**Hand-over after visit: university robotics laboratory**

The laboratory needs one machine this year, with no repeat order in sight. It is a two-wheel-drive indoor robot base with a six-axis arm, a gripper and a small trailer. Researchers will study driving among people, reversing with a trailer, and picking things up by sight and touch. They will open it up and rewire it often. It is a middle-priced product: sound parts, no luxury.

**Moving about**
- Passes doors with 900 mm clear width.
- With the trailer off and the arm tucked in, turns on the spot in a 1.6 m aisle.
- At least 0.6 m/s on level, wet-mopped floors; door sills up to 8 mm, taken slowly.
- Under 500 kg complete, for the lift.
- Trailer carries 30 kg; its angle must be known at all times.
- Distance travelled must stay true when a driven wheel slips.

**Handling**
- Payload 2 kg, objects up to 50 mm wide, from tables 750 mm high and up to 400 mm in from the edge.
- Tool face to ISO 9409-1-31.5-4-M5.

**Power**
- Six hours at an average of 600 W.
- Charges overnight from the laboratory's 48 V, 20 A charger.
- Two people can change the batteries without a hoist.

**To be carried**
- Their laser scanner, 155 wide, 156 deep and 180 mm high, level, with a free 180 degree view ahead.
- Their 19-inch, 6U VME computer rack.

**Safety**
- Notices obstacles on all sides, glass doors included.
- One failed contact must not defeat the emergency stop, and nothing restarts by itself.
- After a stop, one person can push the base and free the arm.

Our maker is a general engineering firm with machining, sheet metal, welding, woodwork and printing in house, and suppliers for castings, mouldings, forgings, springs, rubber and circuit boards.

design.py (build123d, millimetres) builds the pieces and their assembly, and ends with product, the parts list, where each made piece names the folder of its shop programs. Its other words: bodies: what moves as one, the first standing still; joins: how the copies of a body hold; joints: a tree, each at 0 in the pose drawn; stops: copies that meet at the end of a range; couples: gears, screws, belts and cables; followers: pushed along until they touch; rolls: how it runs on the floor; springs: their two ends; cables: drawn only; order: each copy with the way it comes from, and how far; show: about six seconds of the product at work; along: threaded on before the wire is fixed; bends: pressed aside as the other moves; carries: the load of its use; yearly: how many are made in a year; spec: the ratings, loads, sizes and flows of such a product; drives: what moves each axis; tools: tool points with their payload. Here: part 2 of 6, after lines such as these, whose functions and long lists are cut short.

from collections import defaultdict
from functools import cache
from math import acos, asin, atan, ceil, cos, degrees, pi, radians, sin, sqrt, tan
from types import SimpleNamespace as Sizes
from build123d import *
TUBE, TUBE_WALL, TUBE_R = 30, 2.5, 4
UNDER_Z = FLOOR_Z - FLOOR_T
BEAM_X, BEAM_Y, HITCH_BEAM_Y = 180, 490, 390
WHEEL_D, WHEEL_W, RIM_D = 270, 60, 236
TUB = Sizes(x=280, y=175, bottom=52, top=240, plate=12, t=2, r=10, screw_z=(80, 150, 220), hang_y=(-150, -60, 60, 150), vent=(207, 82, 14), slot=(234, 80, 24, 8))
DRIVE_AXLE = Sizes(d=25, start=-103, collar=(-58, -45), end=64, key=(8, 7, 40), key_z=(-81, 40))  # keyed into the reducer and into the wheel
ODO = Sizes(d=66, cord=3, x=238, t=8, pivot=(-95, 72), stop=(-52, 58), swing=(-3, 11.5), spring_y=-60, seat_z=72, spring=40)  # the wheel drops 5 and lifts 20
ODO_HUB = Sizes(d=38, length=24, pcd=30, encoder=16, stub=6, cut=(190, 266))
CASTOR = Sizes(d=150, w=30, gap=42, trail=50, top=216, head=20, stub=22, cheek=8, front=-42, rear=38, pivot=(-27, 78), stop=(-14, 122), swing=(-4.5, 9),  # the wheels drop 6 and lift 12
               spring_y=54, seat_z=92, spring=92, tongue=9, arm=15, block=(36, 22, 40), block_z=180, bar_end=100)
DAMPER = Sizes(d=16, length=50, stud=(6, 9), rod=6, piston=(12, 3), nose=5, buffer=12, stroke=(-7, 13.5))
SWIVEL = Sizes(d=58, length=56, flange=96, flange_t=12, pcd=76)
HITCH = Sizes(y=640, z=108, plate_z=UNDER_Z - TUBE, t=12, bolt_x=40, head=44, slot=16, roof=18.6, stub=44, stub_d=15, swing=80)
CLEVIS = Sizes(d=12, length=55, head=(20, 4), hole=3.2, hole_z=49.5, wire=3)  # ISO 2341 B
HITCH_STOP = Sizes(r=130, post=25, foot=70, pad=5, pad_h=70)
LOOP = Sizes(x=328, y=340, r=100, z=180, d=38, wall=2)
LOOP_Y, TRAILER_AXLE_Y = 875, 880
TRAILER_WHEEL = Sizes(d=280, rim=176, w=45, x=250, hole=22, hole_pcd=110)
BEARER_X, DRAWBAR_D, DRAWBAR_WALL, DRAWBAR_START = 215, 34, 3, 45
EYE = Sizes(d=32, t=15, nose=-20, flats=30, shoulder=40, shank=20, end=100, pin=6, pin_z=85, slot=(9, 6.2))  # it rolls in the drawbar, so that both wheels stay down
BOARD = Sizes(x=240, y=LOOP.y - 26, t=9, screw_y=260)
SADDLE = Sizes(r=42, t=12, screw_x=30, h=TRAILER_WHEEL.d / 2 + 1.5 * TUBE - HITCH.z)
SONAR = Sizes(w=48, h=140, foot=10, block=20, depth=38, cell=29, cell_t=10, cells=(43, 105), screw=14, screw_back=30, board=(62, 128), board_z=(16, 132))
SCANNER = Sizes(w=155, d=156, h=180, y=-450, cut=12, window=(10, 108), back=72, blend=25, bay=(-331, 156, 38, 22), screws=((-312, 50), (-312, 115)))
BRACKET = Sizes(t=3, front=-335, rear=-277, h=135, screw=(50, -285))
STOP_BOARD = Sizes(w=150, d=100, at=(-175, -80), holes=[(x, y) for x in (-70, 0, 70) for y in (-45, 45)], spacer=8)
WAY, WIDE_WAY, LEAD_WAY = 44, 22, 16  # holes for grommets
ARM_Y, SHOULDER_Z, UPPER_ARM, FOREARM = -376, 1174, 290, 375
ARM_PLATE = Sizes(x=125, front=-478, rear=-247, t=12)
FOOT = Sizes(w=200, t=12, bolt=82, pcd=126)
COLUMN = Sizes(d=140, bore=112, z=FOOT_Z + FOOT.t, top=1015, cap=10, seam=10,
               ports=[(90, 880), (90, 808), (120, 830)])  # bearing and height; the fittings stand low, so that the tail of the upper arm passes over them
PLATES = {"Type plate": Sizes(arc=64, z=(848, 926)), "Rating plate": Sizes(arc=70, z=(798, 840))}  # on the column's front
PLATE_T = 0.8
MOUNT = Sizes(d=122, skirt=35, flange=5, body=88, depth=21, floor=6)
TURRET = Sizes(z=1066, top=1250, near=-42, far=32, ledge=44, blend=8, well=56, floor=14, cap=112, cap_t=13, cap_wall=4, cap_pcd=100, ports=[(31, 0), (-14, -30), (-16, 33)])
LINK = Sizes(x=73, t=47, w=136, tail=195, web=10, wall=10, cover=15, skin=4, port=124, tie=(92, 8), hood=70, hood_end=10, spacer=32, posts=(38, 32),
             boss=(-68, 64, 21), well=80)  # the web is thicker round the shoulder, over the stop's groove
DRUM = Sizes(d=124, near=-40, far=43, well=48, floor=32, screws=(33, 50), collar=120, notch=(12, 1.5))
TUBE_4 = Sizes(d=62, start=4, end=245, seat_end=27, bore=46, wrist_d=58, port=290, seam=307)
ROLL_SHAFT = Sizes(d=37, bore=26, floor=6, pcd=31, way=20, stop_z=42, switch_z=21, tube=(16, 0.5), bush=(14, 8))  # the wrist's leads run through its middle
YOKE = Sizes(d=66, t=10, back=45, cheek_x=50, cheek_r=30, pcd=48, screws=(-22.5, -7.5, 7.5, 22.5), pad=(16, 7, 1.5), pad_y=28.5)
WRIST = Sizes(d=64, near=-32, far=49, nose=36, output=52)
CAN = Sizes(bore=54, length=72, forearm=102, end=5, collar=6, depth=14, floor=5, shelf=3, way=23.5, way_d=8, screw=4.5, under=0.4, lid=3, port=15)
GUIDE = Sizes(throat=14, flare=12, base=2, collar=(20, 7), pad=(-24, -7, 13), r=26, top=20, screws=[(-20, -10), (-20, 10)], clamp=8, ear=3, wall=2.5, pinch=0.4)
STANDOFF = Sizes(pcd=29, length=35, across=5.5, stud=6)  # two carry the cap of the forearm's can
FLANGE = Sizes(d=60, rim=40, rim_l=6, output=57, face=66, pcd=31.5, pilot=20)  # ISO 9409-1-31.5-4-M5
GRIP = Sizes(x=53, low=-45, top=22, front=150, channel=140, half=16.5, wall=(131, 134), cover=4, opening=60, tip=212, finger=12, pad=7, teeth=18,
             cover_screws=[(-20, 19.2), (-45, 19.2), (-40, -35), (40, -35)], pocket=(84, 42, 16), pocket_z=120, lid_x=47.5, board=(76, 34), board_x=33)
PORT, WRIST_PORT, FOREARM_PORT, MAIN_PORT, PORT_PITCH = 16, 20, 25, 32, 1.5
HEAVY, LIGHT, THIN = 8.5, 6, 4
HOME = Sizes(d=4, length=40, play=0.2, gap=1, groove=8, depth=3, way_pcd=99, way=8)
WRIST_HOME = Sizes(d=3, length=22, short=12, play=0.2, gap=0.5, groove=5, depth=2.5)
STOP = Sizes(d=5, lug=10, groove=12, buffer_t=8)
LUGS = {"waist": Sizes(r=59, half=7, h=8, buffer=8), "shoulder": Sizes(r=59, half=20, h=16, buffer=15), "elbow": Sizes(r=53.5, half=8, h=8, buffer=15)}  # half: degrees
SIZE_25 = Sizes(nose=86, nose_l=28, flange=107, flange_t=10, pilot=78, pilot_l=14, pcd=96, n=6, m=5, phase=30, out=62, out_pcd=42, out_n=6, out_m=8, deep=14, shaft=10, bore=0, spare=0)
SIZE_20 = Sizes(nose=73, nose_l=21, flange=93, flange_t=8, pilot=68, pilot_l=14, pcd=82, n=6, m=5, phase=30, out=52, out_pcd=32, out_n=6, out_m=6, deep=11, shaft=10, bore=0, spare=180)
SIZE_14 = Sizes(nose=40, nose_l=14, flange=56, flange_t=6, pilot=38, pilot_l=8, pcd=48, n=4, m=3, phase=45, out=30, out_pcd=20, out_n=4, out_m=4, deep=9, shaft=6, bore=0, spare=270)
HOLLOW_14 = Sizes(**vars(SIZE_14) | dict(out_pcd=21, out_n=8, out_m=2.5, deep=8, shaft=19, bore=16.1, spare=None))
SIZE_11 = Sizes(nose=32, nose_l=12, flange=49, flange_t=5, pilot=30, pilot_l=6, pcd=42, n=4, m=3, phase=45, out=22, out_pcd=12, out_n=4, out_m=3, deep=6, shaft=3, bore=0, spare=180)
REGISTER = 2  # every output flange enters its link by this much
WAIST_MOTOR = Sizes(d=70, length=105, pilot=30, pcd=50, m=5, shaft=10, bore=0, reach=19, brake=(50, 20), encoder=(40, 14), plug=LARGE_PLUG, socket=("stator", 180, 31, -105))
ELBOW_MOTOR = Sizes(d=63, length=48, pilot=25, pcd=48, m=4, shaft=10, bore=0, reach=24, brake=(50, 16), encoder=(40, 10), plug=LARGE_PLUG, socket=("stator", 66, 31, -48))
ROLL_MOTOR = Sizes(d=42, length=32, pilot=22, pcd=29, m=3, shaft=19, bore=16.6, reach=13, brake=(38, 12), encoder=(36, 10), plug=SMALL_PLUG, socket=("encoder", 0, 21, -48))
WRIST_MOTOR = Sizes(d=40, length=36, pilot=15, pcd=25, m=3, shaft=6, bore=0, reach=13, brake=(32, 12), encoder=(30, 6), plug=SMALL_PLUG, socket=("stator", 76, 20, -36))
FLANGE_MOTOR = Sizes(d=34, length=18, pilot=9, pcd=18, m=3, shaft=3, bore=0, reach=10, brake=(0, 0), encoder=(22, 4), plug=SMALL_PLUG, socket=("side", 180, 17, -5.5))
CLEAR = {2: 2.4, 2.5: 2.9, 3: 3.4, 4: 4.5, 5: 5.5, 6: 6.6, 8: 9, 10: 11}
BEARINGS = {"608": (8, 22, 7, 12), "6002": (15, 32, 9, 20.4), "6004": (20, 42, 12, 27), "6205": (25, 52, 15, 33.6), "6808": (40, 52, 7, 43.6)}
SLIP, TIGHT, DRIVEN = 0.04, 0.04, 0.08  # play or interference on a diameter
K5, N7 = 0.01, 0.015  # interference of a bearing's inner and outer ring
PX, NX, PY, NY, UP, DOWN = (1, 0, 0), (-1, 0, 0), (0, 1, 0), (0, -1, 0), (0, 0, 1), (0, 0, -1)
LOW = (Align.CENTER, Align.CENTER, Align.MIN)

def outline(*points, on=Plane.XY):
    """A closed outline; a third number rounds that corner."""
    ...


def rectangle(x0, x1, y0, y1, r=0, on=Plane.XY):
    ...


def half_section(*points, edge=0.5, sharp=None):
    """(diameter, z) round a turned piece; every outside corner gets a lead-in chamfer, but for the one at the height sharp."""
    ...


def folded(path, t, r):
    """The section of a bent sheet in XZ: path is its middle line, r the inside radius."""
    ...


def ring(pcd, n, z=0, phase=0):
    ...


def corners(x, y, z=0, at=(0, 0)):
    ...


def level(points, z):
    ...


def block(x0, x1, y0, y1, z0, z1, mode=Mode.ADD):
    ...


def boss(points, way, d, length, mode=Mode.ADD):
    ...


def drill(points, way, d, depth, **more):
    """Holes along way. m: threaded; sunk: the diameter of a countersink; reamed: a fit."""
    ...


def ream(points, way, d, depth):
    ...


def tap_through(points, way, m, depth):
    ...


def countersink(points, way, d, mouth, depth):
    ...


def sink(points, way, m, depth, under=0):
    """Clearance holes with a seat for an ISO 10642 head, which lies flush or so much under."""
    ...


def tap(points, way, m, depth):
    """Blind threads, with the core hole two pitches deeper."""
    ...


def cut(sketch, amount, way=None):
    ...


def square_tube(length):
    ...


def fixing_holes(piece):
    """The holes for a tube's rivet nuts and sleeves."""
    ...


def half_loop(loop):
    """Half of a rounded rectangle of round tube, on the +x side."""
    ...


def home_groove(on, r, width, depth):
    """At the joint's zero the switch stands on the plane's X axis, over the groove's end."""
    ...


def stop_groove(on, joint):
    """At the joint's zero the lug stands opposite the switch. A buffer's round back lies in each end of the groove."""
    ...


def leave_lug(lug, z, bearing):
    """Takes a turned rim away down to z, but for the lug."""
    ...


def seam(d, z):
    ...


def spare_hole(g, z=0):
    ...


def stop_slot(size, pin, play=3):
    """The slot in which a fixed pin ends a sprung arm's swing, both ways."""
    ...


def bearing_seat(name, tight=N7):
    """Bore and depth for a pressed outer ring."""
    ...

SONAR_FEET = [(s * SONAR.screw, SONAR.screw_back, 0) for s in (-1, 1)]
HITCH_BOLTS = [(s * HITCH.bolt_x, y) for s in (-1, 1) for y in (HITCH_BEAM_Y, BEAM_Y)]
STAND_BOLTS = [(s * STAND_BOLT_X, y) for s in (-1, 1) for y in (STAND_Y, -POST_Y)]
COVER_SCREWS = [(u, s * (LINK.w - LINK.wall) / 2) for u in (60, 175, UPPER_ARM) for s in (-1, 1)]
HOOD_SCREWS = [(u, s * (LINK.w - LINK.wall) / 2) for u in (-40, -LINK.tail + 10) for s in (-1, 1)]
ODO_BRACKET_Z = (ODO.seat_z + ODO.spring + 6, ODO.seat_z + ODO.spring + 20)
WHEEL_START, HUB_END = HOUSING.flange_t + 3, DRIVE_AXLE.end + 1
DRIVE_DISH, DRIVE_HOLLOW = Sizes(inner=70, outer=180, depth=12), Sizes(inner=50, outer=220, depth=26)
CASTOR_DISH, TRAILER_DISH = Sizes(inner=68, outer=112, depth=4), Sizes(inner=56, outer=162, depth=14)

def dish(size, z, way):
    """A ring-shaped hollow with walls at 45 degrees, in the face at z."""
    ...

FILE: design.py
@cache
def make_drive_wheel():
    with BuildPart() as part:
        a, z0, z1 = DRIVE_AXLE, WHEEL_START, WHEEL_START + WHEEL_W
        revolve(half_section((a.d, z0), (RIM_D, z0), (RIM_D, z1), (46, z1), (46, HUB_END), (a.d, HUB_END)), Axis.Z)
        dish(DRIVE_DISH, z1, -1)
        dish(DRIVE_HOLLOW, z0, 1)
        drill([(0, 60, z1)], DOWN, 22, WHEEL_W)
        block(0, a.d / 2 + 3.3, -a.key[0] / 2, a.key[0] / 2, 0, z1, Mode.SUBTRACT)
    return part.part


@cache
def make_hub_cap():
    with BuildPart() as part:
        revolve(half_section((0, 0), (44, 0), (44, 7), (0, 7)), Axis.Z)
        sink([(0, 0, 7)], DOWN, 8, 7)
    return part.part


@cache
def make_measuring_arm():
    with BuildPart() as part:
        (py, pz), y, z = ODO.pivot, ODO.spring_y, ODO.seat_z
        extrude(outline((py - 12, pz - 12, 8), (-22, 13, 10), (21, 13, 14), (21, 54, 14), (-20, 56, 10), (y + 12, z, 2), (y + 4, z), (y + 4, z + 6, 1), (y - 4, z + 6, 1), (y - 4, z), (y - 12, z),
                        (py + 10, pz + 13, 6), (py - 12, pz + 13, 8)), ODO.t)
        ream([(py, pz, 0)], UP, 10, ODO.t)
        cut(stop_slot(ODO, 6), ODO.t)
        drill([(0, ODO.d / 2, 0)], UP, 15, ODO.t)
        sink([(x, y + ODO.d / 2, ODO.t) for x, y, _ in ring(ODO_HUB.pcd, 3, phase=90)], DOWN, 3, ODO.t)
    return part.part


@cache
def make_measuring_hub():
    """Its two bearings carry the wheel, so that the encoder bears no load."""
    with BuildPart() as part:
        h, (seat, width) = ODO_HUB, bearing_seat("608")
        revolve(half_section((seat, -h.length), (h.d, -h.length), (h.d, 0), (seat, 0), (seat, -width), (19, -width), (19, width - h.length), (seat, width - h.length), edge=0.3), Axis.Z)
        tap(ring(h.pcd, 3, 0, 90), DOWN, 3, 9)
        tap(ring(h.pcd, 3, -h.length, 30), UP, 3, 10)
    return part.part


ODO_WHEEL = Sizes(z=ODO.t + 1, rim=8, w=16, bore=8, set_z=12)


@cache
def make_measuring_axle():
    with BuildPart() as part:
        h, w, start, end = ODO_HUB, ODO_WHEEL, 3 - ODO_HUB.length - ODO_HUB.encoder, ODO_WHEEL.z + ODO_WHEEL.w
        revolve(half_section((0, start), (h.stub, start), (h.stub, -h.length), (w.bore + K5 / 2, -h.length), (w.bore + K5 / 2, 0), (11.5, 0), (11.5, w.z),
                             (w.bore - SLIP, w.z), (w.bore - SLIP, end), (0, end), edge=0.3), Axis.Z)
        revolve(outline((0, start), (1.8, start), (0, start + 3.1), on=Plane.XZ), Axis.Z, mode=Mode.SUBTRACT)  # centre hole
        flat(w.bore, w.z + w.rim, end)
    return part.part


ODO_REACH = TUB.x - TUB.plate - ODO.x


@cache
def make_pivot_sleeve():
    with BuildPart() as part:
        revolve(half_section((CLEAR[6], -0.1), (9.94, -0.1), (9.94, ODO.t + 0.1), (16, ODO.t + 0.1), (16, ODO_REACH), (CLEAR[6], ODO_REACH), edge=0.3), Axis.Z)
    return part.part


@cache
def make_spring_bracket():
    with BuildPart() as part:
        x = ODO_REACH - ODO.t / 2
        extrude(outline((-10, 0), (-4, 0), (-4, -6, 1), (4, -6, 1), (4, 0), (x, 0), (x, 26), (8, 26, 3), (-10, 9, 3)), ODO.t / 2, both=True)
        tap([(x, z - ODO.seat_z - ODO.spring, 0) for z in ODO_BRACKET_Z], NX, 4, 10)
    return part.part


TREAD_GROOVE = (ODO.d - 2 * ODO.cord, (ODO_WHEEL.rim - ODO.cord) / 2, (ODO_WHEEL.rim + ODO.cord) / 2)


@cache
def make_measuring_wheel():
    with BuildPart() as part:
        w, (root, z0, z1) = ODO_WHEEL, TREAD_GROOVE
        revolve(half_section((w.bore, 0), (root + ODO.cord, 0), (root + ODO.cord, w.rim), (20, w.rim), (20, w.w), (w.bore, w.w), edge=0.3), Axis.Z)
        revolve(rectangle(root / 2, ODO.d / 2, z0, z1, on=Plane.XZ), Axis.Z, mode=Mode.SUBTRACT)
        tap_through([(10, 0, w.set_z)], NX, 3, 10)
    return part.part


def coil(outer, wire, length):  # a coil spring is drawn as the sleeve that it fills
    with BuildPart() as part:
        Cylinder(outer / 2, length, align=LOW)
        Cylinder(outer / 2 - wire, length, align=LOW, mode=Mode.SUBTRACT)
    return part.part


MEASURING_COIL = Sizes(outer=16, wire=1.8, coils=10, free=58)  # 25 to 35 N at the wheel
CASTOR_COIL = Sizes(outer=35, wire=5.6, coils=8, free=100)  # 49 N/mm; 415 N at the wheels on the level, 780 N on the buffer


@cache
def make_measuring_spring():
    return coil(MEASURING_COIL.outer, MEASURING_COIL.wire, ODO.spring)


# ================================================================ sprung twin castors
@cache
def make_swivel_housing():
    with BuildPart() as part:
        s, (seat, width) = SWIVEL, bearing_seat("6004")
        revolve(half_section((seat, -s.length), (s.d, -s.length), (s.d, -s.flange_t), (s.flange, -s.flange_t), (s.flange, 0), (seat, 0), (seat, -width), (36, -width),
                             (36, width - s.length), (seat, width - s.length)), Axis.Z)
        drill(ring(s.pcd, 4, 0, 45), DOWN, CLEAR[8], s.flange_t)
    return part.part


@cache
def make_kingpin():
    with BuildPart() as part:
        foot = CASTOR.top - UNDER_Z
        revolve(half_section((0, foot - CASTOR.head), (CASTOR.stub + TIGHT, foot - CASTOR.head), (CASTOR.stub + TIGHT, foot), (26, foot), (26, -SWIVEL.length),
                             (20 + K5, -SWIVEL.length), (20 + K5, 10), (0, 10)), Axis.Z)
    return part.part


@cache
def make_set_collar():
    with BuildPart() as part:
        revolve(half_section((20.05, 0), (26, 0), (26, 1), (34, 1), (34, 9.5), (20.05, 9.5), edge=0.3), Axis.Z)
        tap_through([(17, 0, 5.2)], NX, 5, 17)
    return part.part


@cache
def make_castor_cheek():
    with BuildPart() as part:
        c = CASTOR
        extrude(outline((c.front, 62, 8), (-8, 62, 8), (c.rear - 3, c.top - c.head), (c.front, c.top - c.head)), c.cheek)
        ream([(*c.pivot, 0)], UP, 12, c.cheek)
        ream([(*c.stop, 0)], UP, 8, c.cheek)
        tap_through([(c.front, c.pivot[1], c.cheek / 2)], PX, 4, c.pivot[0] - c.front)
    return part.part


@cache
def make_castor_head():
    with BuildPart() as part:
        c = CASTOR
        block(-c.block[0] / 2, c.block[0] / 2, c.front, c.rear, -c.head, 0)
        ream([(0, 0, 0)], DOWN, c.stub, c.head)
    return part.part


@cache
def make_spring_block():
    with BuildPart() as part:
        w, d, h = CASTOR.block
        Box(w, h, d, align=LOW)
        drill([(0, 0, d)], DOWN, 20, 12)
        drill([(0, 0, d)], DOWN, CLEAR[8], d)
    return part.part


@cache
def make_spring_seat():
    """A bar that bears under the head; the spring stands below it, between the wheels."""
    with BuildPart() as part:
        c, y, z, half = CASTOR, CASTOR.spring_y, CASTOR.seat_z + CASTOR.spring, CASTOR.tongue
        extrude(outline((c.front, c.block_z - 12), (-16, c.block_z - 12, 4), (0, z, 4), (y - half, z), (y - half, z - half, 2), (y + half, z - half, 2), (y + half, z), (c.bar_end, z, 3),
                        (c.bar_end, c.top - c.head, 3), (c.front, c.top - c.head)), c.arm / 2, both=True)
        tap([(c.front, c.block_z, 0)], PX, 8, 17)
        tap([(y, z - half, 0)], PY, DAMPER.stud[0], DAMPER.stud[1] + 2)
    return part.part


@cache
def make_castor_spring():
    return coil(CASTOR_COIL.outer, CASTOR_COIL.wire, CASTOR.spring)


@cache
def make_castor_arm():
    with BuildPart() as part:
        c = CASTOR
        y, z, half = c.spring_y, c.seat_z, c.tongue
        extrude(outline((-40, 64, 10), (y + 20, 54, 16), (y + 20, z, 2), (y + half, z), (y + half, z + half, 2), (y - half, z + half, 2), (y - half, z), (y - 20, z),
                        (4, 134, 12), (-30, 140, 8), (-40, 92, 10)), c.arm / 2, both=True)
        ream([(*c.pivot, -c.arm / 2)], UP, 16, c.arm)
        extrude(stop_slot(c, 8), c.arm / 2, both=True, mode=Mode.SUBTRACT)
        ream([(c.trail, c.d / 2, -c.arm / 2)], UP, 20, c.arm)
    return part.part


@cache
def make_pivot_bush():
    with BuildPart() as part:
        half = CASTOR.head / 2 - 0.3
        revolve(half_section((12.08, -half), (16 + TIGHT, -half), (16 + TIGHT, half), (12.08, half), edge=0.3), Axis.Z)
    return part.part


CASTOR_CAP_Z, END_PLAY = CASTOR.w - 3, 0.2


@cache
def make_castor_axle():
    with BuildPart() as part:
        a, b = CASTOR.gap / 2, CASTOR.gap / 2 + CASTOR_CAP_Z + END_PLAY
        revolve(half_section((0, -b), (15 + K5, -b), (15 + K5, -a), (20 + TIGHT, -a), (20 + TIGHT, a), (15 + K5, a), (15 + K5, b), (0, b)), Axis.Z)
        tap([(0, 0, b)], DOWN, 6, 14)
        tap([(0, 0, -b)], UP, 6, 14)
    return part.part


@cache
def make_castor_wheel():
    with BuildPart() as part:
        c, (seat, width) = CASTOR, bearing_seat("6002", DRIVEN)
        revolve(half_section((seat, 0), (c.d - 8, 0), (c.d, 4), (c.d, c.w - 4), (c.d - 8, c.w), (seat, c.w),
                             (seat, CASTOR_CAP_Z - width), (27, CASTOR_CAP_Z - width), (27, width), (seat, width)), Axis.Z)
        dish(CASTOR_DISH, c.w, -1)
    return part.part


@cache
def make_axle_cap():
    with BuildPart() as part:
        revolve(half_section((0, 0), (20, 0), (20, 5), (0, 5)), Axis.Z)
        sink([(0, 0, 5)], DOWN, 6, 5)
    return part.part


HITCH_Z = HITCH.plate_z - HITCH.t


@cache
def make_hitch_plate():
    with BuildPart() as part:
        half = [(68, HITCH_BEAM_Y - HITCH.y - 18, 12), (68, -170, 30), (158, -50, 12), (158, 12, 12), (40, 56, 20)]
        extrude(outline(*half, *[(-x, y, r) for x, y, r in reversed(half)]), HITCH.t)
        drill([(0, 0, 0)], UP, 40, HITCH.t)
        drill([(x, y - HITCH.y, 0) for x, y in HITCH_BOLTS], UP, CLEAR[8], HITCH.t)
        tap_through(ring(SWIVEL.pcd, 4, 0, 45), UP, 8, HITCH.t)
        tap_through(ring(68, 2), UP, 4, HITCH.t)
    return part.part


@cache
def make_hitch_post():
    with BuildPart() as part:
        Box(HITCH_STOP.post, HITCH_STOP.post, HITCH_Z - HITCH_STOP.foot, align=LOW)
    return part.part


@cache
def make_hitch_pad():
    with BuildPart() as part:
        extrude(rectangle(0, HITCH_STOP.pad_h, -HITCH_STOP.post / 2, HITCH_STOP.post / 2, 2), HITCH_STOP.pad)
    return part.part


@cache
def make_hitch_pin():
    with BuildPart() as part:
        h, foot, seat, end = HITCH, HITCH.z - 16, HITCH_Z - SWIVEL.length, HITCH.plate_z + HITCH.stub
        revolve(half_section((0, foot), (h.head, foot), (h.head, seat - 3), (26, seat - 3), (26, seat), (20 + K5, seat), (20 + K5, h.plate_z - 0.5), (h.stub_d - SLIP, h.plate_z - 0.5),
                             (h.stub_d - SLIP, end), (0, end)), Axis.Z)
        revolve(outline((0, end), (1.8, end), (0, end - 3.1), on=Plane.XZ), Axis.Z, mode=Mode.SUBTRACT)  # centre hole
        block(-h.slot / 2, h.slot / 2, -h.head, h.head, foot, h.z + h.roof, Mode.SUBTRACT)
        ream([(h.head / 2, 0, h.z)], NX, CLEVIS.d, h.head)
    return part.part


# ================================================================ trailer
@cache
def make_trailer_loop_half():
    with BuildPart() as part:
        half_loop(LOOP)
    return part.part


@cache
def make_bearer():
    with BuildPart() as part:
        square_tube(2 * LOOP.y - LOOP.d)
        fixing_holes("Bearer")
    return part.part


@cache
def make_trailer_axle():
    with BuildPart() as part:
        square_tube(2 * BEARER_X + TUBE)
    return part.part


AXLE_BUSH, STUB_PLAY = TRAILER_WHEEL.x - BEARER_X - TUBE / 2, 0.1  # the bush shrinks as it is welded


@cache
def make_axle_bush():
    with BuildPart() as part:
        revolve(half_section((20, -25), (24.8, -25), (24.8, 0), (TUBE, 0), (TUBE, AXLE_BUSH - 2), (26, AXLE_BUSH - 2), (26, AXLE_BUSH), (20, AXLE_BUSH)), Axis.Z)
        tap_through([(TUBE / 2, 0, 11)], NX, 5, TUBE / 2)
    return part.part


@cache
def make_trailer_pin():
    with BuildPart() as part:
        w = TRAILER_WHEEL.w
        revolve(half_section((0, -40), (20 - STUB_PLAY, -40), (20 - STUB_PLAY, 0), (20 + K5, 0), (20 + K5, w), (26, w), (26, w + 5), (0, w + 5)), Axis.Z)
        revolve(outline((0, -40), (1.8, -40), (0, -36.9), on=Plane.XZ), Axis.Z, mode=Mode.SUBTRACT)  # centre hole
    return part.part


@cache
def make_trailer_hub():
    with BuildPart() as part:
        t, (seat, width) = TRAILER_WHEEL, bearing_seat("6004")
        revolve(half_section((seat, 0), (t.rim, 0), (t.rim, t.w), (seat, t.w), (seat, t.w - width), (36, t.w - width), (36, width), (seat, width)), Axis.Z)
        dish(TRAILER_DISH, 0, 1)
        dish(TRAILER_DISH, t.w, -1)
        drill(ring(t.hole_pcd, 3, t.w, 180), DOWN, t.hole, t.w)
    return part.part


DRAWBAR_LENGTH = TRAILER_AXLE_Y + 20 - DRAWBAR_START


@cache
def make_drawbar():
    with BuildPart() as part:
        Cylinder(DRAWBAR_D / 2, DRAWBAR_LENGTH, align=LOW)
        Cylinder(DRAWBAR_D / 2 - DRAWBAR_WALL, DRAWBAR_LENGTH, align=LOW, mode=Mode.SUBTRACT)
        drill([(DRAWBAR_D / 2, 0, EYE.pin_z - DRAWBAR_START)], NX, EYE.pin + 1, DRAWBAR_D)
    return part.part


@cache
def make_drawbar_bush():
    with BuildPart() as part:
        e, start, bore = EYE, EYE.shoulder + END_PLAY, DRAWBAR_D - 2 * DRAWBAR_WALL - 0.3
        revolve(half_section((e.shank, start), (DRAWBAR_D, start), (DRAWBAR_D, DRAWBAR_START), (bore, DRAWBAR_START), (bore, e.end), (e.shank, e.end)), Axis.Z)
        ream([(bore / 2, 0, e.pin_z)], NX, e.pin, bore)
    return part.part


def eye_slot(on):
    with BuildSketch(on) as slot:
        SlotOverall(*EYE.slot)
    return slot.sketch


EYE_SLOT_AT = Plane((0, 0, EYE.pin_z), x_dir=PY, z_dir=PX)


@cache
def make_drawbar_eye():  # it is greased
    with BuildPart() as part:
        e, r = EYE, EYE.d / 2
        revolve(half_section((0, e.nose), (e.d, e.nose), (e.d, e.shoulder), (e.shank - STUB_PLAY, e.shoulder), (e.shank - STUB_PLAY, e.end), (0, e.end)), Axis.Z)
        for s in (-1, 1):
            block(*sorted((s * e.t / 2, s * r)), -r, r, e.nose, e.flats, Mode.SUBTRACT)
        ream([(e.t / 2, 0, 0)], NX, CLEVIS.d, e.t)
        extrude(eye_slot(EYE_SLOT_AT), r, both=True, mode=Mode.SUBTRACT)
    return part.part


@cache
def make_drawbar_hanger():
    with BuildPart() as part:
        with BuildSketch() as shape:
            Circle(LOOP.d / 2 + 6)
            Rectangle(30, LOOP.z - HITCH.z - DRAWBAR_D / 2, align=(Align.CENTER, Align.MAX))
            Circle(LOOP.d / 2 + 0.2, mode=Mode.SUBTRACT)
        extrude(shape.sketch, 3, both=True)
    return part.part


@cache
def make_deck_saddle():
    """It passes under the drawbar and holds the middle of the deck down."""
    with BuildPart() as part:
        s, slot = SADDLE, DRAWBAR_D + 0.6
        with BuildSketch() as shape:
            Circle(s.r)
            Rectangle(2 * s.r, s.h, align=(Align.CENTER, Align.MIN))
            Circle(slot / 2, mode=Mode.SUBTRACT)
            Rectangle(slot, s.h, align=(Align.CENTER, Align.MIN), mode=Mode.SUBTRACT)
        extrude(shape.sketch, s.t / 2, both=True)
        tap([(side * s.screw_x, s.h, 0) for side in (-1, 1)], NY, 5, 14)
    return part.part


DECK_HOLES = corners(BEARER_X, BOARD.screw_y, BOARD.t) + [(s * SADDLE.screw_x, -BOARD.screw_y, BOARD.t) for s in (-1, 1)]


@cache
def make_trailer_deck():
    with BuildPart() as part:
        extrude(rectangle(-BOARD.x, BOARD.x, -BOARD.y, BOARD.y, 10), BOARD.t)
        sink(DECK_HOLES, DOWN, 5, BOARD.t)
    return part.part


# ================================================================ sonars and scanner
@cache
def make_sonar_housing():
    """Its face looks toward -y; the board stands behind it on two arms."""
    with BuildPart() as part:
        s, half = SONAR, SONAR.w / 2
        extrude(rectangle(-half, half, s.foot, s.h - 4, 5, on=Plane.XZ), s.block, dir=PY)
        block(-half + 2, half - 2, 14, s.depth, 0, s.board_z[0] + 5)
        block(-half + 2, half - 2, 6, s.depth, s.board_z[1] - 5, s.h)
        cells = [(0, 0, z) for z in s.cells]
        drill(cells, PY, s.cell + 0.3, s.cell_t)
        drill(cells, PY, s.cell - 8, s.block)
        drill(SONAR_FEET, UP, 3.3, 15)
        drill([(0, s.depth, z) for z in s.board_z], NY, 2.3, 10)
    return part.part


def circuit_board(w, d, holes):
    with BuildPart() as part:
        extrude(rectangle(-w / 2, w / 2, -d / 2, d / 2, 2), 1.6)
        drill(level(holes, 0), UP, 3.2, 1.6)
    return part.part


SONAR_BOARD_Z = sum(SONAR.board_z) / 2
SONAR_BOARD_HOLES = [(0, z - SONAR_BOARD_Z) for z in SONAR.board_z]
GRIPPER_PLUGS = [(x, -12) for x in (-21, -8, 10)]  # tool lead, force sensor, motor
SONAR_BUS = [(0, -18), (0, 18)]
STOP_TERMINALS = {"supply": (-55, 42), "contactor 1": (-22, 42), "contactor 2": (22, 42), "amplifiers": (55, 42), "buttons": (-50, -42), "reset box": (-21, -42), "rack": (24, -42),
                  "right brake": (55, -42), "left brake": (66, -24), "charger": (-69, -22)}
GRIPPER_BOARD_HOLES = [(s * GRIP.board_x, 0) for s in (-1, 1)]


@cache
def make_sonar_board():
    return circuit_board(*SONAR.board, SONAR_BOARD_HOLES)


@cache
def make_stop_board():
    return circuit_board(STOP_BOARD.w, STOP_BOARD.d, STOP_BOARD.holes)


SCANNER_BRACKET_PATH = [(s * (SCANNER.w + BRACKET.t) / 2, z) for s, z in ((-1, BRACKET.h), (-1, BRACKET.t / 2), (1, BRACKET.t / 2), (1, BRACKET.h))]


@cache
def make_scanner_bracket():
    with BuildPart() as part:
        middle = (BRACKET.front + BRACKET.rear) / 2
        extrude(folded(SCANNER_BRACKET_PATH, BRACKET.t, BRACKET.t), (BRACKET.rear - BRACKET.front) / 2, both=True)
        drill([(s * BRACKET.screw[0], BRACKET.screw[1] - middle, 0) for s in (-1, 1)], UP, CLEAR[4], BRACKET.t)
        drill([(-SCANNER.w / 2 - BRACKET.t, y - middle, z) for y, z in SCANNER.screws], PX, CLEAR[6], SCANNER.w + 2 * BRACKET.t)
    return part.part


# ================================================================ arm: column and shoulder
@cache
def make_arm_plate():
    with BuildPart() as part:
        p = ARM_PLATE
        extrude(rectangle(-p.x, p.x, p.front - ARM_Y, p.rear - ARM_Y, 4), p.t)
        tap_through([(x, y - ARM_Y, 0) for x, y in STAND_BOLTS], UP, 8, p.t)
        tap_through(corners(FOOT.bolt, FOOT.bolt), UP, 10, p.t)
    return part.part


@cache
def make_arm_foot():
    with BuildPart() as part:
        half = FOOT.w / 2
        extrude(rectangle(-half, half, -half, half, 6), FOOT.t)
        drill([(0, 0, 0)], UP, COLUMN.bore - 12, FOOT.t)
        drill(corners(FOOT.bolt, FOOT.bolt), UP, CLEAR[10], FOOT.t)
        sink(ring(FOOT.pcd, 6), UP, 8, FOOT.t)
    return part.part


COLUMN_L = COLUMN.top - COLUMN.z
COLUMN_CAP_PCD = COLUMN.bore + 11
COLUMN_THREADS, CAP_THREADS = (MAIN_PORT, MAIN_PORT, PORT), (MAIN_PORT, FOREARM_PORT, PORT)


@cache
def make_column():
    with BuildPart() as part:
        c = COLUMN
        revolve(half_section((c.bore, 0), (c.d, 0), (c.d, COLUMN_L), (c.bore, COLUMN_L)), Axis.Z)
        tap(ring(FOOT.pcd, 6), UP, 8, 20)
        tap(ring(COLUMN_CAP_PCD, 6, COLUMN_L), DOWN, 5, 13)
        for (bearing, z), thread in zip(c.ports, COLUMN_THREADS):
            tap_through(ring(c.d, 1, z - c.z, bearing), ring(-2, 1, 0, bearing)[0], thread, c.d / 2)
        seam(c.d, c.seam)
    return part.part


def column_plate(plate):
    """It is rolled to the column; the column's axis runs along Y, over its middle."""
    with BuildPart() as part:
        r, half = COLUMN.d / 2, (plate.z[1] - plate.z[0]) / 2
        axis = Axis((0, 0, r + PLATE_T), PY)
        revolve(rectangle(-half, half, 0, PLATE_T, on=Plane.YZ).rotate(axis, -plate.arc / 2), axis, plate.arc)
    return part.part


@cache
def make_type_plate():
    return column_plate(PLATES["Type plate"])


@cache
def make_rating_plate():
    return column_plate(PLATES["Rating plate"])


@cache
def make_column_cap():
    with BuildPart() as part:
        c, g = COLUMN, SIZE_25
        revolve(half_section((MOUNT.body, -4), (c.bore - 0.3, -4), (c.bore - 0.3, 0), (c.d - 2, 0), (c.d - 2, c.cap), (MOUNT.body, c.cap)), Axis.Z)
        sink(ring(COLUMN_CAP_PCD, 6, c.cap), DOWN, 5, c.cap)
        tap_through(ring(g.pcd, g.n, c.cap, g.phase), DOWN, g.m, c.cap + 4)
        drill(ring(HOME.way_pcd, 1, c.cap), DOWN, HOME.way, c.cap + 4)
    return part.part


def joint_mount(lug):
    """Carries motor and reducer of waist or shoulder; its skirt is the black band."""
    m, g, motor, rim = MOUNT, SIZE_25, WAIST_MOTOR, 2 * lug.r + STOP.lug
    revolve(half_section((motor.pilot, -m.depth), (m.body - 0.1, -m.depth), (m.body - 0.1, -m.flange), (m.d, -m.flange), (m.d, m.skirt + 1), (rim, m.skirt + 1), (rim, m.skirt + lug.h),
                         (g.flange + 1, m.skirt + lug.h), (g.flange + 1, 0), (g.pilot, 0), (g.pilot, m.floor - m.depth), (motor.pilot, m.floor - m.depth)), Axis.Z)
    leave_lug(lug, m.skirt, 180)
    drill(ring(g.pcd, g.n, 0, g.phase), DOWN, CLEAR[g.m], m.flange)
    sink(ring(motor.pcd, 4, m.floor - m.depth, 45), DOWN, motor.m, m.floor)
    drill(spare_hole(g), DOWN, HOME.d + HOME.play, m.flange)


@cache
def make_joint_mount():
    with BuildPart() as part:
        joint_mount(LUGS["waist"])
    return part.part


@cache
def make_shoulder_mount():
    with BuildPart() as part:
        joint_mount(LUGS["shoulder"])
    return part.part


def buffer(length):
    """Polyurethane rubber of 90 Shore A; its face, at y = 0, meets the lug."""
    with BuildPart() as part:
        with BuildSketch() as shape:
            SlotOverall(2 * length, STOP.lug, rotation=90)
            add(rectangle(-STOP.lug, STOP.lug, -length, 0), mode=Mode.SUBTRACT)
        extrude(shape.sketch, STOP.buffer_t / 2, both=True)
    return part.part


@cache
def make_short_buffer():
    return buffer(LUGS["waist"].buffer)


@cache
def make_long_buffer():
    return buffer(LUGS["shoulder"].buffer)


TURRET_H, TURRET_AXIS = TURRET.top - TURRET.z, SHOULDER_Z - TURRET.z
UNDERSIDE = Plane((0, 0, 0), x_dir=PX, z_dir=DOWN)

@cache
def make_shoulder_housing():
    with BuildPart() as part:
        t, g, r = TURRET, SIZE_25, COLUMN.d / 2
        revolve(half_section((0, REGISTER), (g.out, REGISTER), (g.out, 0), (COLUMN.d, 0), (COLUMN.d, TURRET_H), (t.well, TURRET_H), (t.well, t.floor), (0, t.floor)), Axis.Z)
        block(t.far, r, -r, r, t.ledge, TURRET_H, Mode.SUBTRACT)
        extrude(outline((-r, t.ledge), (t.near, t.ledge, t.blend), (t.near, TURRET_H), (-r, TURRET_H), on=Plane.XZ), r, both=True, mode=Mode.SUBTRACT)
        drill([(t.far, 0, TURRET_AXIS)], NX, MOUNT.body, t.far - t.near)
        drill(ring(g.out_pcd, g.out_n, REGISTER), UP, CLEAR[g.out_m], t.floor)
        tap([(t.far, y, TURRET_AXIS + z) for z, y, _ in ring(g.pcd, g.n, phase=g.phase)], NX, g.m, 12)
        home_groove(UNDERSIDE, g.pcd / 2, HOME.groove, HOME.depth)
        stop_groove(UNDERSIDE, "waist")
        drill([(t.far, 0, TURRET_AXIS + HOME.way_pcd / 2)], NX, HOME.way, 16)
        tap([(t.near, y, TURRET_AXIS - z) for z, y, _ in ring(t.cap_pcd, 4, phase=45)], PX, 4, 9)
    return part.part


@cache
def make_shoulder_plug():
    """Closes the well through which the waist screws are driven."""
    with BuildPart() as part:
        revolve(half_section((0, 6), (TURRET.well - 4, 6), (TURRET.well - 4, 0), (TURRET.well + DRIVEN, 0), (TURRET.well + DRIVEN, 8), (0, 8)), Axis.Z)
    return part.part


@cache
def make_shoulder_cap():
    with BuildPart() as part:
        t = TURRET
        revolve(half_section((0, t.cap_t - t.cap_wall), (MOUNT.body, t.cap_t - t.cap_wall), (MOUNT.body, 0), (t.cap, 0), (t.cap, t.cap_t), (0, t.cap_t)), Axis.Z)
        sink(ring(t.cap_pcd, 4, t.cap_t, 45), DOWN, 4, t.cap_t)
        for (x, y), thread in zip(t.ports, CAP_THREADS):
            tap_through([(x, y, t.cap_t)], DOWN, thread, t.cap_t)
    return part.part


# ================================================================ upper arm: X runs from shoulder to elbow, Z away from the column
def link_outline(inset, z):
    with BuildSketch(Plane.XY.offset(z)) as sketch:
        with Locations(((UPPER_ARM - LINK.tail) / 2, 0)):
            SlotCenterToCenter(UPPER_ARM + LINK.tail, LINK.w - 2 * inset)
    return sketch.sketch


def link_pockets(z):
    """The two deep parts of the hollow, before and behind the shoulder."""
    with BuildSketch() as sketch:
        add(link_outline(LINK.wall, 0))
        add(rectangle(*LINK.boss[:2], -LINK.w, LINK.w), mode=Mode.SUBTRACT)
        fillet(sketch.vertices().filter_by_position(Axis.X, *LINK.boss[:2]), 12)
    return Pos(0, 0, z) * sketch.sketch


@cache
def make_upper_arm():
    with BuildPart() as part:
        k, a, b = LINK, SIZE_25, SIZE_20
        extrude(link_outline(0, 0), k.t)
        cut(link_outline(k.wall, k.boss[2]), k.t)
        cut(link_pockets(k.web), k.t)
        drill([(0, 0, k.boss[2])], DOWN, k.well, k.boss[2] - k.web)
        drill([(0, 0, 0)], UP, a.out, REGISTER)
        drill(ring(a.out_pcd, a.out_n), UP, CLEAR[a.out_m], k.web)
        drill([(UPPER_ARM, 0, 0)], UP, b.pilot, k.web)
        tap_through([(UPPER_ARM + x, y, 0) for x, y, _ in ring(b.pcd, b.n, phase=b.phase)] + corners(*k.posts, at=(-k.tail, 0)), UP, 5, k.web)
        tap_through([(k.port, 0, 0)], UP, PORT, k.web)
        drill([(*k.tie, 0)], UP, CLEAR[4], k.web)
        home_groove(UNDERSIDE, a.pcd / 2, HOME.groove, HOME.depth)
        stop_groove(UNDERSIDE, "shoulder")
        drill([(UPPER_ARM - b.pcd / 2, 0, 0)], UP, HOME.d + HOME.play, k.web)
        tap(level(COVER_SCREWS + HOOD_SCREWS, k.t), DOWN, 4, 12)
    return part.part


ELBOW_LEAD, MOTOR_WAY = 75 - LINK.tail, 80  # where the motor's lead passes the cover, and the hole for the motor with its socket


@cache
def make_belt_cover():
    with BuildPart() as part:
        k = LINK
        extrude(link_outline(0, 0), k.cover)
        cut(link_outline(k.wall, 0), k.cover - k.skin)
        drill([(-k.tail, 0, 0)], UP, MOTOR_WAY, k.cover)
        drill([(ELBOW_LEAD, 0, 0)], UP, WIDE_WAY, k.cover)
        drill(level(COVER_SCREWS + HOOD_SCREWS, 0), UP, CLEAR[4], k.cover)
    return part.part


@cache
def make_motor_hood():
    with BuildPart() as part:
        k, wall = LINK, 3
        slope = outline((k.hood_end, 0), (k.hood_end + 60, 0), (k.hood_end + 60, k.hood), (-k.hood_end, k.hood), on=Plane.XZ)
        with BuildSketch() as plan:
            with Locations((-k.tail / 2, 0)):
                SlotCenterToCenter(k.tail, k.w)
            Rectangle(k.w, k.w)
        extrude(plan.sketch, k.hood)
        extrude(slope, k.w, both=True, mode=Mode.SUBTRACT)
        offset(amount=-wall, openings=part.faces().sort_by(Axis.Z)[0])
        for u, v in HOOD_SCREWS:
            block(u - 8, u + 8, *sorted((v * (1 - 8 / abs(v)), v * k.w / 2 / abs(v))), 0, k.hood)
        drill(level(HOOD_SCREWS, 0), UP, CLEAR[4], k.hood)
        for u, v in HOOD_SCREWS:
            block(u - 5, u + 5, *sorted((v * (1 - 5 / abs(v)), v * 2)), 5, k.hood, Mode.SUBTRACT)
    return part.part


@cache
def make_motor_plate():
    with BuildPart() as part:
        (x, y), m = LINK.posts, ELBOW_MOTOR
        extrude(rectangle(-x - 9, x + 9, -y - 8, y + 8, 11), 5)
        drill([(0, 0, 0)], UP, m.pilot + 0.2, 5)
        sink(ring(m.pcd, 4, 0, 45), UP, m.m, 5)
        with BuildSketch() as slots:  # to tension the belt
            with Locations(*corners(x, y)):
                SlotOverall(CLEAR[5] + 3, CLEAR[5])
        cut(slots.sketch, 5)
    return part.part


COLLAR_T, COLLAR_L = 3, LINK.x - DRUM.far - 1
ELBOW_OUTPUT = LINK.x - COLLAR_T - SIZE_20.flange_t - SIZE_20.nose_l


@cache
def make_elbow_collar():
    with BuildPart() as part:
        g, lug = SIZE_20, LUGS["elbow"]
        outer, inner = 2 * lug.r + STOP.lug, 2 * lug.r - STOP.lug
        revolve(half_section((g.pilot + 0.2, 0), (DRUM.collar, 0), (DRUM.collar, COLLAR_L), (outer, COLLAR_L), (outer, COLLAR_L + lug.h), (inner, COLLAR_L + lug.h), (inner, COLLAR_L),
                             (g.flange + 1, COLLAR_L), (g.flange + 1, COLLAR_T), (g.pilot + 0.2, COLLAR_T)), Axis.Z)
        leave_lug(lug, COLLAR_L, 0)
        drill(ring(g.pcd, g.n, 0, g.phase) + spare_hole(g), UP, CLEAR[g.m], COLLAR_T)
    return part.part


# ================================================================ elbow and forearm
DRUM_FACE = Plane((0, 0, DRUM.far), x_dir=NX, z_dir=UP)


@cache
def make_elbow_drum():
    """Z is the elbow axis; the forearm passes through it along X."""
    with BuildPart() as part:
        d, g = DRUM, SIZE_20
        revolve(half_section((d.well, d.near), (d.d, d.near), (d.d, d.far), (g.out, d.far), (g.out, ELBOW_OUTPUT), (0, ELBOW_OUTPUT), (0, d.floor), (d.well, d.floor)), Axis.Z)
        drill([(d.d / 2, 0, 0)], NX, TUBE_4.d, d.d)
        sink(ring(g.out_pcd, g.out_n, d.floor), UP, g.out_m, ELBOW_OUTPUT - d.floor)
        sink([(s, 0, d.near) for s in d.screws], UP, 5, -d.near)
        home_groove(DRUM_FACE, g.pcd / 2, HOME.groove, HOME.depth)
        stop_groove(DRUM_FACE, "elbow")
    return part.part


@cache
def make_elbow_cap():
    """Its thin spigot grips like a spring; a blade in either notch prises it off."""
    with BuildPart() as part:
        grip = DRUM.well + 0.06
        revolve(half_section((0, 0), (DRUM.well - 2, 0), (DRUM.well - 2, -6), (grip, -6), (grip, 0), (DRUM.d, 0), (DRUM.d, 4), (0, 4), edge=0.3), Axis.Z)
        drill(ring(DRUM.d - 4, 2), UP, *DRUM.notch)
    return part.part


ROLL_OUTPUT = TUBE_4.start + SIZE_14.nose_l
ROLL_BEARING = TUBE_4.end - BEARINGS["6808"][2]
WRIST_FLOOR = ROLL_BEARING + 16
YOKE_Z = FOREARM - YOKE.back - YOKE.t


@cache
def make_forearm_tube():
    with BuildPart() as part:
        t, s, g, r, seat = TUBE_4, ROLL_SHAFT, HOLLOW_14, TUBE_4.d / 2, bearing_seat("6808")[0]
        revolve(half_section((g.nose, t.start), (t.d - SLIP, t.start), (t.d - SLIP, DRUM.d / 2), (t.d, DRUM.d / 2), (t.d, t.end), (seat, t.end), (seat, ROLL_BEARING - 0.5), (t.bore, ROLL_BEARING - 0.5),
                             (t.bore, t.seat_end), (g.nose, t.seat_end), edge=0.4, sharp=t.seat_end), Axis.Z)
        tap(ring(g.pcd, g.n, t.start, g.phase), UP, g.m, 11)
        tap_through([(-r, 0, z) for z in DRUM.screws], PX, 5, r)
        ream([(0, r, s.stop_z)], NY, STOP.d, r)
        drill([(0, -r, s.stop_z)], PY, STOP.d + 1, r)  # the shaft's stop pin is driven in through it
        drill([(-r, 0, s.switch_z)], PX, WRIST_HOME.d + WRIST_HOME.play, r)
    return part.part


@cache
def make_roll_shaft():
    """It is registered and bolted at both ends: to the reducer's output and to the wrist tube."""
    with BuildPart() as part:
        s, g, start, spigot = ROLL_SHAFT, HOLLOW_14, ROLL_OUTPUT - REGISTER, ROLL_BEARING - 3 * REGISTER
        revolve(half_section((0, ROLL_OUTPUT), (g.out, ROLL_OUTPUT), (g.out, start), (s.d, start), (s.d, spigot), (s.d - SLIP, spigot), (s.d - SLIP, ROLL_BEARING), (s.bore, ROLL_BEARING),
                             (s.bore, ROLL_OUTPUT + s.floor), (0, ROLL_OUTPUT + s.floor), edge=0.3), Axis.Z)
        ream([(0, 0, ROLL_OUTPUT)], UP, s.tube[0], s.floor)
        drill(ring(g.out_pcd, g.out_n, ROLL_OUTPUT), UP, CLEAR[g.out_m], s.floor)
        tap(ring(s.pcd, 6, ROLL_BEARING), DOWN, 3, 11)
        ream([(0, -s.d / 2, s.stop_z)], PY, STOP.d, s.d / 2)
        home_groove(Plane((0, 0, start), x_dir=NX, z_dir=DOWN), s.d / 2 + 1.5, HOME.groove, 9)
    return part.part


ROLL_END = TUBE_4.start - HOLLOW_14.flange_t - CAN.depth - ROLL_MOTOR.length - ROLL_MOTOR.brake[1] - ROLL_MOTOR.encoder[1]
CABLE_TUBE_Z = ROLL_END - 1


@cache
def make_cable_tube():
    """It turns with the wrist, and keeps the leads off the motor's hollow shaft."""
    with BuildPart() as part:
        d, wall = ROLL_SHAFT.tube
        Cylinder(d / 2, ROLL_OUTPUT - CABLE_TUBE_Z, align=LOW)
        Cylinder(d / 2 - wall, ROLL_OUTPUT - CABLE_TUBE_Z, align=LOW, mode=Mode.SUBTRACT)
    return part.part


@cache
def make_wrist_tube():
    with BuildPart() as part:
        t, s, start, journal = TUBE_4, ROLL_SHAFT, ROLL_BEARING - REGISTER, BEARINGS["6808"][0] + K5
        revolve(half_section((s.d, start), (journal, start), (journal, t.end), (43, t.end), (43, t.end + 1), (t.wrist_d, t.end + 1), (t.wrist_d, YOKE_Z), (38, YOKE_Z), (38, WRIST_FLOOR),
                             (s.way, WRIST_FLOOR), (s.way, ROLL_BEARING), (s.d, ROLL_BEARING), edge=0.4), Axis.Z)
        drill(ring(s.pcd, 6, ROLL_BEARING), UP, CLEAR[3], WRIST_FLOOR - ROLL_BEARING)
        tap_through([(-t.wrist_d / 2, 0, t.port)], PX, WRIST_PORT, t.wrist_d / 2)
        tap(ring(YOKE.pcd, 4, YOKE_Z, 45), DOWN, 4, 12)
        seam(t.wrist_d, t.seam)
    return part.part


@cache
def make_wrist_mount():
    """Carries the motor of the forearm roll."""
    with BuildPart() as part:
        c, g, m = CAN, HOLLOW_14, ROLL_MOTOR
        revolve(half_section((m.pilot, -c.depth), (c.bore - 0.1, -c.depth), (c.bore - 0.1, -c.collar), (TUBE_4.d - 0.1, -c.collar), (TUBE_4.d - 0.1, 0), (g.pilot, 0),
                             (g.pilot, c.floor - c.depth), (m.pilot, c.floor - c.depth), edge=0.3), Axis.Z)
        drill(ring(g.pcd, g.n, 0, g.phase), DOWN, CLEAR[g.m], c.depth)
        sink(ring(m.pcd, 4, c.floor - c.depth, 45), DOWN, m.m, c.floor)
        for s in (-1, 1):
            tap([(s * c.bore / 2, 0, -c.collar - c.screw)], (-s, 0, 0), 3, 5.5)
    return part.part


@cache
def make_pitch_mount():
    """The motor of the wrist pitch lies deep in it, which leaves room in the can for its brake."""
    with BuildPart() as part:
        c, g, m = CAN, SIZE_14, WRIST_MOTOR
        revolve(half_section((m.pilot, -c.shelf), (m.d + 0.4, -c.shelf), (m.d + 0.4, -c.depth), (c.bore - 0.1, -c.depth), (c.bore - 0.1, -c.collar), (TUBE_4.d - 0.1, -c.collar), (TUBE_4.d - 0.1, 0),
                             (g.pilot - SLIP, 0), (g.pilot - SLIP, c.shelf), (m.pilot, c.shelf), edge=0.3), Axis.Z)
        drill(ring(g.pcd, g.n, 0, g.phase), DOWN, CLEAR[g.m], c.depth)
        drill(ring(2 * c.way, 2, c.shelf, 90), DOWN, c.way_d, c.depth + c.shelf)
        sink(ring(m.pcd, 4, c.shelf, 45), DOWN, m.m, 2 * c.shelf)
        for s in (-1, 1):
            tap_through([(s * c.bore / 2, 0, -c.collar - c.screw)], (-s, 0, 0), 3, 10)
    return part.part


def can(length, bore):
    c, d = CAN, TUBE_4.d - 0.1
    revolve(half_section((bore, -length), (d, -length), (d, 0), (c.bore, 0), *[(c.bore, c.end - length), (0, c.end - length)] * (not bore)), Axis.Z)
    for s in (-1, 1):
        sink([(s * TUBE_4.d / 2, 0, -c.screw)], (-s, 0, 0), 3, 5, c.under)


FOREARM_PORT_Z, SWITCH_WAY = 17 - CAN.forearm, -13
LEAD_HOLES = [(-12, -17), (12, -17)]


@cache
def make_forearm_can():
    """It is open at the back, so that the forearm is wired in place."""
    with BuildPart() as part:
        can(CAN.forearm, CAN.bore)
        tap_through([(-TUBE_4.d / 2, 0, FOREARM_PORT_Z)], PX, FOREARM_PORT, TUBE_4.d / 2)
        countersink([(-TUBE_4.d / 2, 0, SWITCH_WAY)], PX, 8, 9.5, TUBE_4.d / 2)  # the home switch's lead
    return part.part


@cache
def make_can_cap():
    with BuildPart() as part:
        Cylinder(CAN.bore / 2 - 0.25, CAN.lid, align=LOW)
        sink(ring(STANDOFF.pcd, 2, CAN.lid, 90), DOWN, 3, CAN.lid)
    return part.part


def lead_opening(on):
    """What guide and clamp leave for the wrist's four leads and, above them, the roll motor's; a little less than these fill."""
    with BuildSketch(on) as opening:
        Circle(LIGHT - GUIDE.pinch / 2)
        with Locations((0, 1.5 * LIGHT)):
            Circle((LIGHT - GUIDE.pinch) / 2)
        make_hull()
    return opening.sketch


def clamp_plan(x1):
    with BuildSketch() as plan:
        add(rectangle(GUIDE.pad[0], x1, -GUIDE.pad[2], GUIDE.pad[2]))
        Circle(GUIDE.r, mode=Mode.INTERSECT)
    return plan.sketch


@cache
def make_lead_guide():
    """It stands on the roll motor's encoder, and Z points away from it."""
    with BuildPart() as part:
        g, r = GUIDE, GUIDE.throat / 2
        with BuildSketch() as base:
            SlotCenterToCenter(STANDOFF.pcd, 10, rotation=90)
        extrude(base.sketch, g.base)
        boss([(0, 0, 0)], UP, *g.collar)
        extrude(clamp_plan(g.pad[1]), g.top)
        revolve(outline((0, 0), (r, 0), (r, g.base + g.flare, g.flare), (r + g.flare + 0.1, g.base + g.flare), (r + g.flare + 0.1, g.top), (0, g.top), on=Plane.XZ), Axis.Z, mode=Mode.SUBTRACT)
        cut(lead_opening(Plane.YZ.offset(g.pad[0]).shift_origin((g.pad[0], 0, g.top))), g.clamp, PX)
        drill([(0, 0, 0)], UP, ROLL_SHAFT.tube[0] + 1, 1.5)  # it shrouds the tube's end
        drill(ring(STANDOFF.pcd, 2, 0, 90), UP, CLEAR[3], g.base)
        drill(level(g.screws, g.top), DOWN, 2.3, 10)
    return part.part


@cache
def make_lead_clamp():
    with BuildPart() as part:
        g, half = GUIDE, GUIDE.screws[1][1] - 3
        extrude(clamp_plan(g.pad[0] + g.clamp), g.ear)
        extrude(outline((-half, 0), (half, 0), (half, 2 * LIGHT + g.wall, 5), (-half, 2 * LIGHT + g.wall, 5), on=Plane.YZ.offset(g.pad[0])), g.clamp, dir=PX)
        cut(lead_opening(Plane.YZ.offset(g.pad[0])), g.clamp, PX)
        drill(level(g.screws, 0), UP, 3.2, g.ear)
    return part.part


@cache
def make_wrist_can():
    with BuildPart() as part:
        can(CAN.length, 0)
        tap_through([(0, CAN.port, -CAN.length)], UP, WRIST_PORT, CAN.end)
        tap_through(level(LEAD_HOLES, -CAN.length), UP, 8, CAN.end)
    return part.part


# ================================================================ wrist
@cache
def make_yoke_ring():
    with BuildPart() as part:
        y = YOKE
        with BuildSketch() as shape:
            Circle(y.d / 2)
            Rectangle(y.cheek_x, 2 * y.cheek_r, align=(Align.MIN, Align.CENTER))
            fillet(shape.vertices().filter_by(lambda v: 1 < v.X < y.d / 2), 10)
        extrude(shape.sketch, y.t)
        sink(ring(y.pcd, 4, y.t, 45), DOWN, 4, y.t)
        tap([(y.cheek_x, v, y.t / 2) for v in y.screws], NX, 4, 12)
    return part.part


@cache
def make_yoke_cheek():
    """X runs back to the ring, Z outward along the pitch axis."""
    with BuildPart() as part:
        y, g = YOKE, SIZE_14
        with BuildSketch() as shape:
            Circle(y.cheek_r)
            Rectangle(y.back + y.t, 2 * y.cheek_r, align=(Align.MIN, Align.CENTER))
        extrude(shape.sketch, y.t)
        drill([(0, 0, 0)], UP, g.out, REGISTER)
        sink(ring(g.out_pcd, g.out_n, y.t), DOWN, g.out_m, y.t)
        sink([(y.back + y.t / 2, v, y.t) for v in y.screws], DOWN, 4, y.t)
        home_groove(UNDERSIDE, g.pcd / 2, WRIST_HOME.groove, WRIST_HOME.depth)
    return part.part


@cache
def make_pitch_pad():
    """The wrist's end stop, on the yoke's ring."""
    with BuildPart() as part:
        w, d, t = YOKE.pad
        extrude(rectangle(-w / 2, w / 2, -d / 2, d / 2, 2), t)
    return part.part


PITCH_SEAT = WRIST.output - SIZE_14.nose_l - SIZE_14.flange_t
FLANGE_SEAT = FLANGE.output - SIZE_11.nose_l - SIZE_11.flange_t
FLANGE_MOUNT = Sizes(body=35, depth=11, floor=4)
# The flange motor's socket slides down a slot, and its plug goes in through a window under the pitch mount
SOCKET_SLOT, PLUG_WINDOW = Sizes(half=10.5, z=(-25, -10), floor=19, r=3), Sizes(half=10, y=(17, 27.5), depth=9, r=3)


def socket_slot():
    return rectangle(-SOCKET_SLOT.half, SOCKET_SLOT.half, *SOCKET_SLOT.z, SOCKET_SLOT.r, on=Plane.XZ.offset(-WRIST.nose))


def plug_window():
    return rectangle(-PLUG_WINDOW.half, PLUG_WINDOW.half, *PLUG_WINDOW.y, PLUG_WINDOW.r, on=Plane.XY.offset(WRIST.near))


@cache
def make_wrist_body():
    """Z is the pitch axis, Y the way of the tool."""
    with BuildPart() as part:
        w, a, b = WRIST, SIZE_14, SIZE_11
        with BuildSketch(Plane.XY.offset(w.near)) as shape:
            Circle(w.d / 2)
            Rectangle(w.d, w.nose, align=(Align.CENTER, Align.MIN))
            fillet(shape.vertices().group_by(Axis.Y)[-1], 4)
        extrude(shape.sketch, w.far - w.near)
        drill([(0, 0, w.near)], UP, a.pilot, CAN.shelf + 0.5)
        drill([(0, 0, w.far)], DOWN, a.flange + 1, w.far - PITCH_SEAT)
        drill([(0, 0, PITCH_SEAT)], DOWN, a.pilot, a.pilot_l + 1)
        drill([(0, 0, w.far)], DOWN, 16, w.far - w.near)
        drill([(0, w.nose, 0)], NY, FLANGE_MOUNT.body, w.nose - 6)
        cut(socket_slot(), w.nose - SOCKET_SLOT.floor, NY)
        cut(plug_window(), PLUG_WINDOW.depth, UP)
        drill([(0, -CAN.way, w.near)], UP, CAN.way_d, PITCH_SEAT - 12 - w.near)  # the lead of the pitch's home switch
        drill(spare_hole(a, PITCH_SEAT), DOWN, WRIST_HOME.d + WRIST_HOME.play, 13)
        tap(ring(a.pcd, a.n, PITCH_SEAT, a.phase), DOWN, a.m, 8)
        tap(ring(a.pcd, a.n, w.near, a.phase), UP, a.m, 8)
        tap([(x, w.nose, z) for x, z, _ in ring(b.pcd, b.n, phase=b.phase)], NY, b.m, 8)
    return part.part


PITCH_SHAFT = Sizes(start=WRIST.near - CAN.shelf + 5, end=PITCH_SEAT - 1)


@cache
def make_pitch_shaft():
    with BuildPart() as part:
        a, b = PITCH_SHAFT.start, PITCH_SHAFT.end
        revolve(half_section((0, a + 9), (6, a + 9), (6, a), (13, a), (13, b - 10), (6, b - 10), (6, b), (0, b), edge=0.3), Axis.Z)
        block(2.5, 4, -4, 4, b - 8, b, Mode.SUBTRACT)
        tap_through([(6.5, 0, a + 4.5)], NX, 3, 6.5)
    return part.part


@cache
def make_flange_mount():
    """The yellow ring; it carries the motor and reducer of the tool flange."""
    with BuildPart() as part:
        f, g, m, under = FLANGE_MOUNT, SIZE_11, FLANGE_MOTOR, WRIST.nose - FLANGE_SEAT
        revolve(half_section((m.pilot, -f.depth), (f.body - SLIP, -f.depth), (f.body - SLIP, under), (YOKE.d, under), (YOKE.d, g.flange_t), (g.flange + 1, g.flange_t), (g.flange + 1, 0),
                             (g.pilot, 0), (g.pilot, f.floor - f.depth), (m.pilot, f.floor - f.depth), edge=0.3), Axis.Z)
        drill(ring(g.pcd, g.n, 0, g.phase), DOWN, CLEAR[g.m], -under)
        drill(spare_hole(g), DOWN, WRIST_HOME.d + WRIST_HOME.play, -under)
        sink(ring(m.pcd, 4, f.floor - f.depth, 45), DOWN, m.m, f.floor)
    return part.part


@cache
def make_tool_flange():
    """Its face is ISO 9409-1-31.5-4-M5."""
    with BuildPart() as part:
        f, g = FLANGE, SIZE_11
        back, skirt = f.output - REGISTER, FLANGE_SEAT + g.flange_t + 1
        revolve(half_section((0, f.output), (g.out, f.output), (g.out, back), (g.flange + 1, back), (g.flange + 1, skirt), (f.d, skirt), (f.d, f.face - f.rim_l), (f.rim, f.face - f.rim_l), (f.rim, f.face), (f.pilot, f.face),
                             (f.pilot, f.face - 4), (0, f.face - 4), edge=0.3), Axis.Z)
        sink(ring(g.out_pcd, g.out_n, f.face - 4), DOWN, g.out_m, f.face - 4 - f.output)
        tap_through(ring(f.pcd, 4, f.face, 45), DOWN, 5, f.face - back)
        ream(ring(f.pcd, 1, f.face, 90), DOWN, 5, f.face - back)
        home_groove(Plane((0, 0, back), x_dir=NX, z_dir=DOWN), g.pcd / 2 + 1, WRIST_HOME.groove, WRIST_HOME.depth)
    return part.part


# ================================================================ gripper: Z is the way of the tool, Y is up
GRIPPER_MOTOR_SCREWS = ring(17, 2, GRIP.wall[1])
JAW = Sizes(inner=-50, outer=GRIP.finger / 2, first=-6, screw_y=12, play=0.05)  # its nose ends with the finger; jaws, channel and pinion are greased
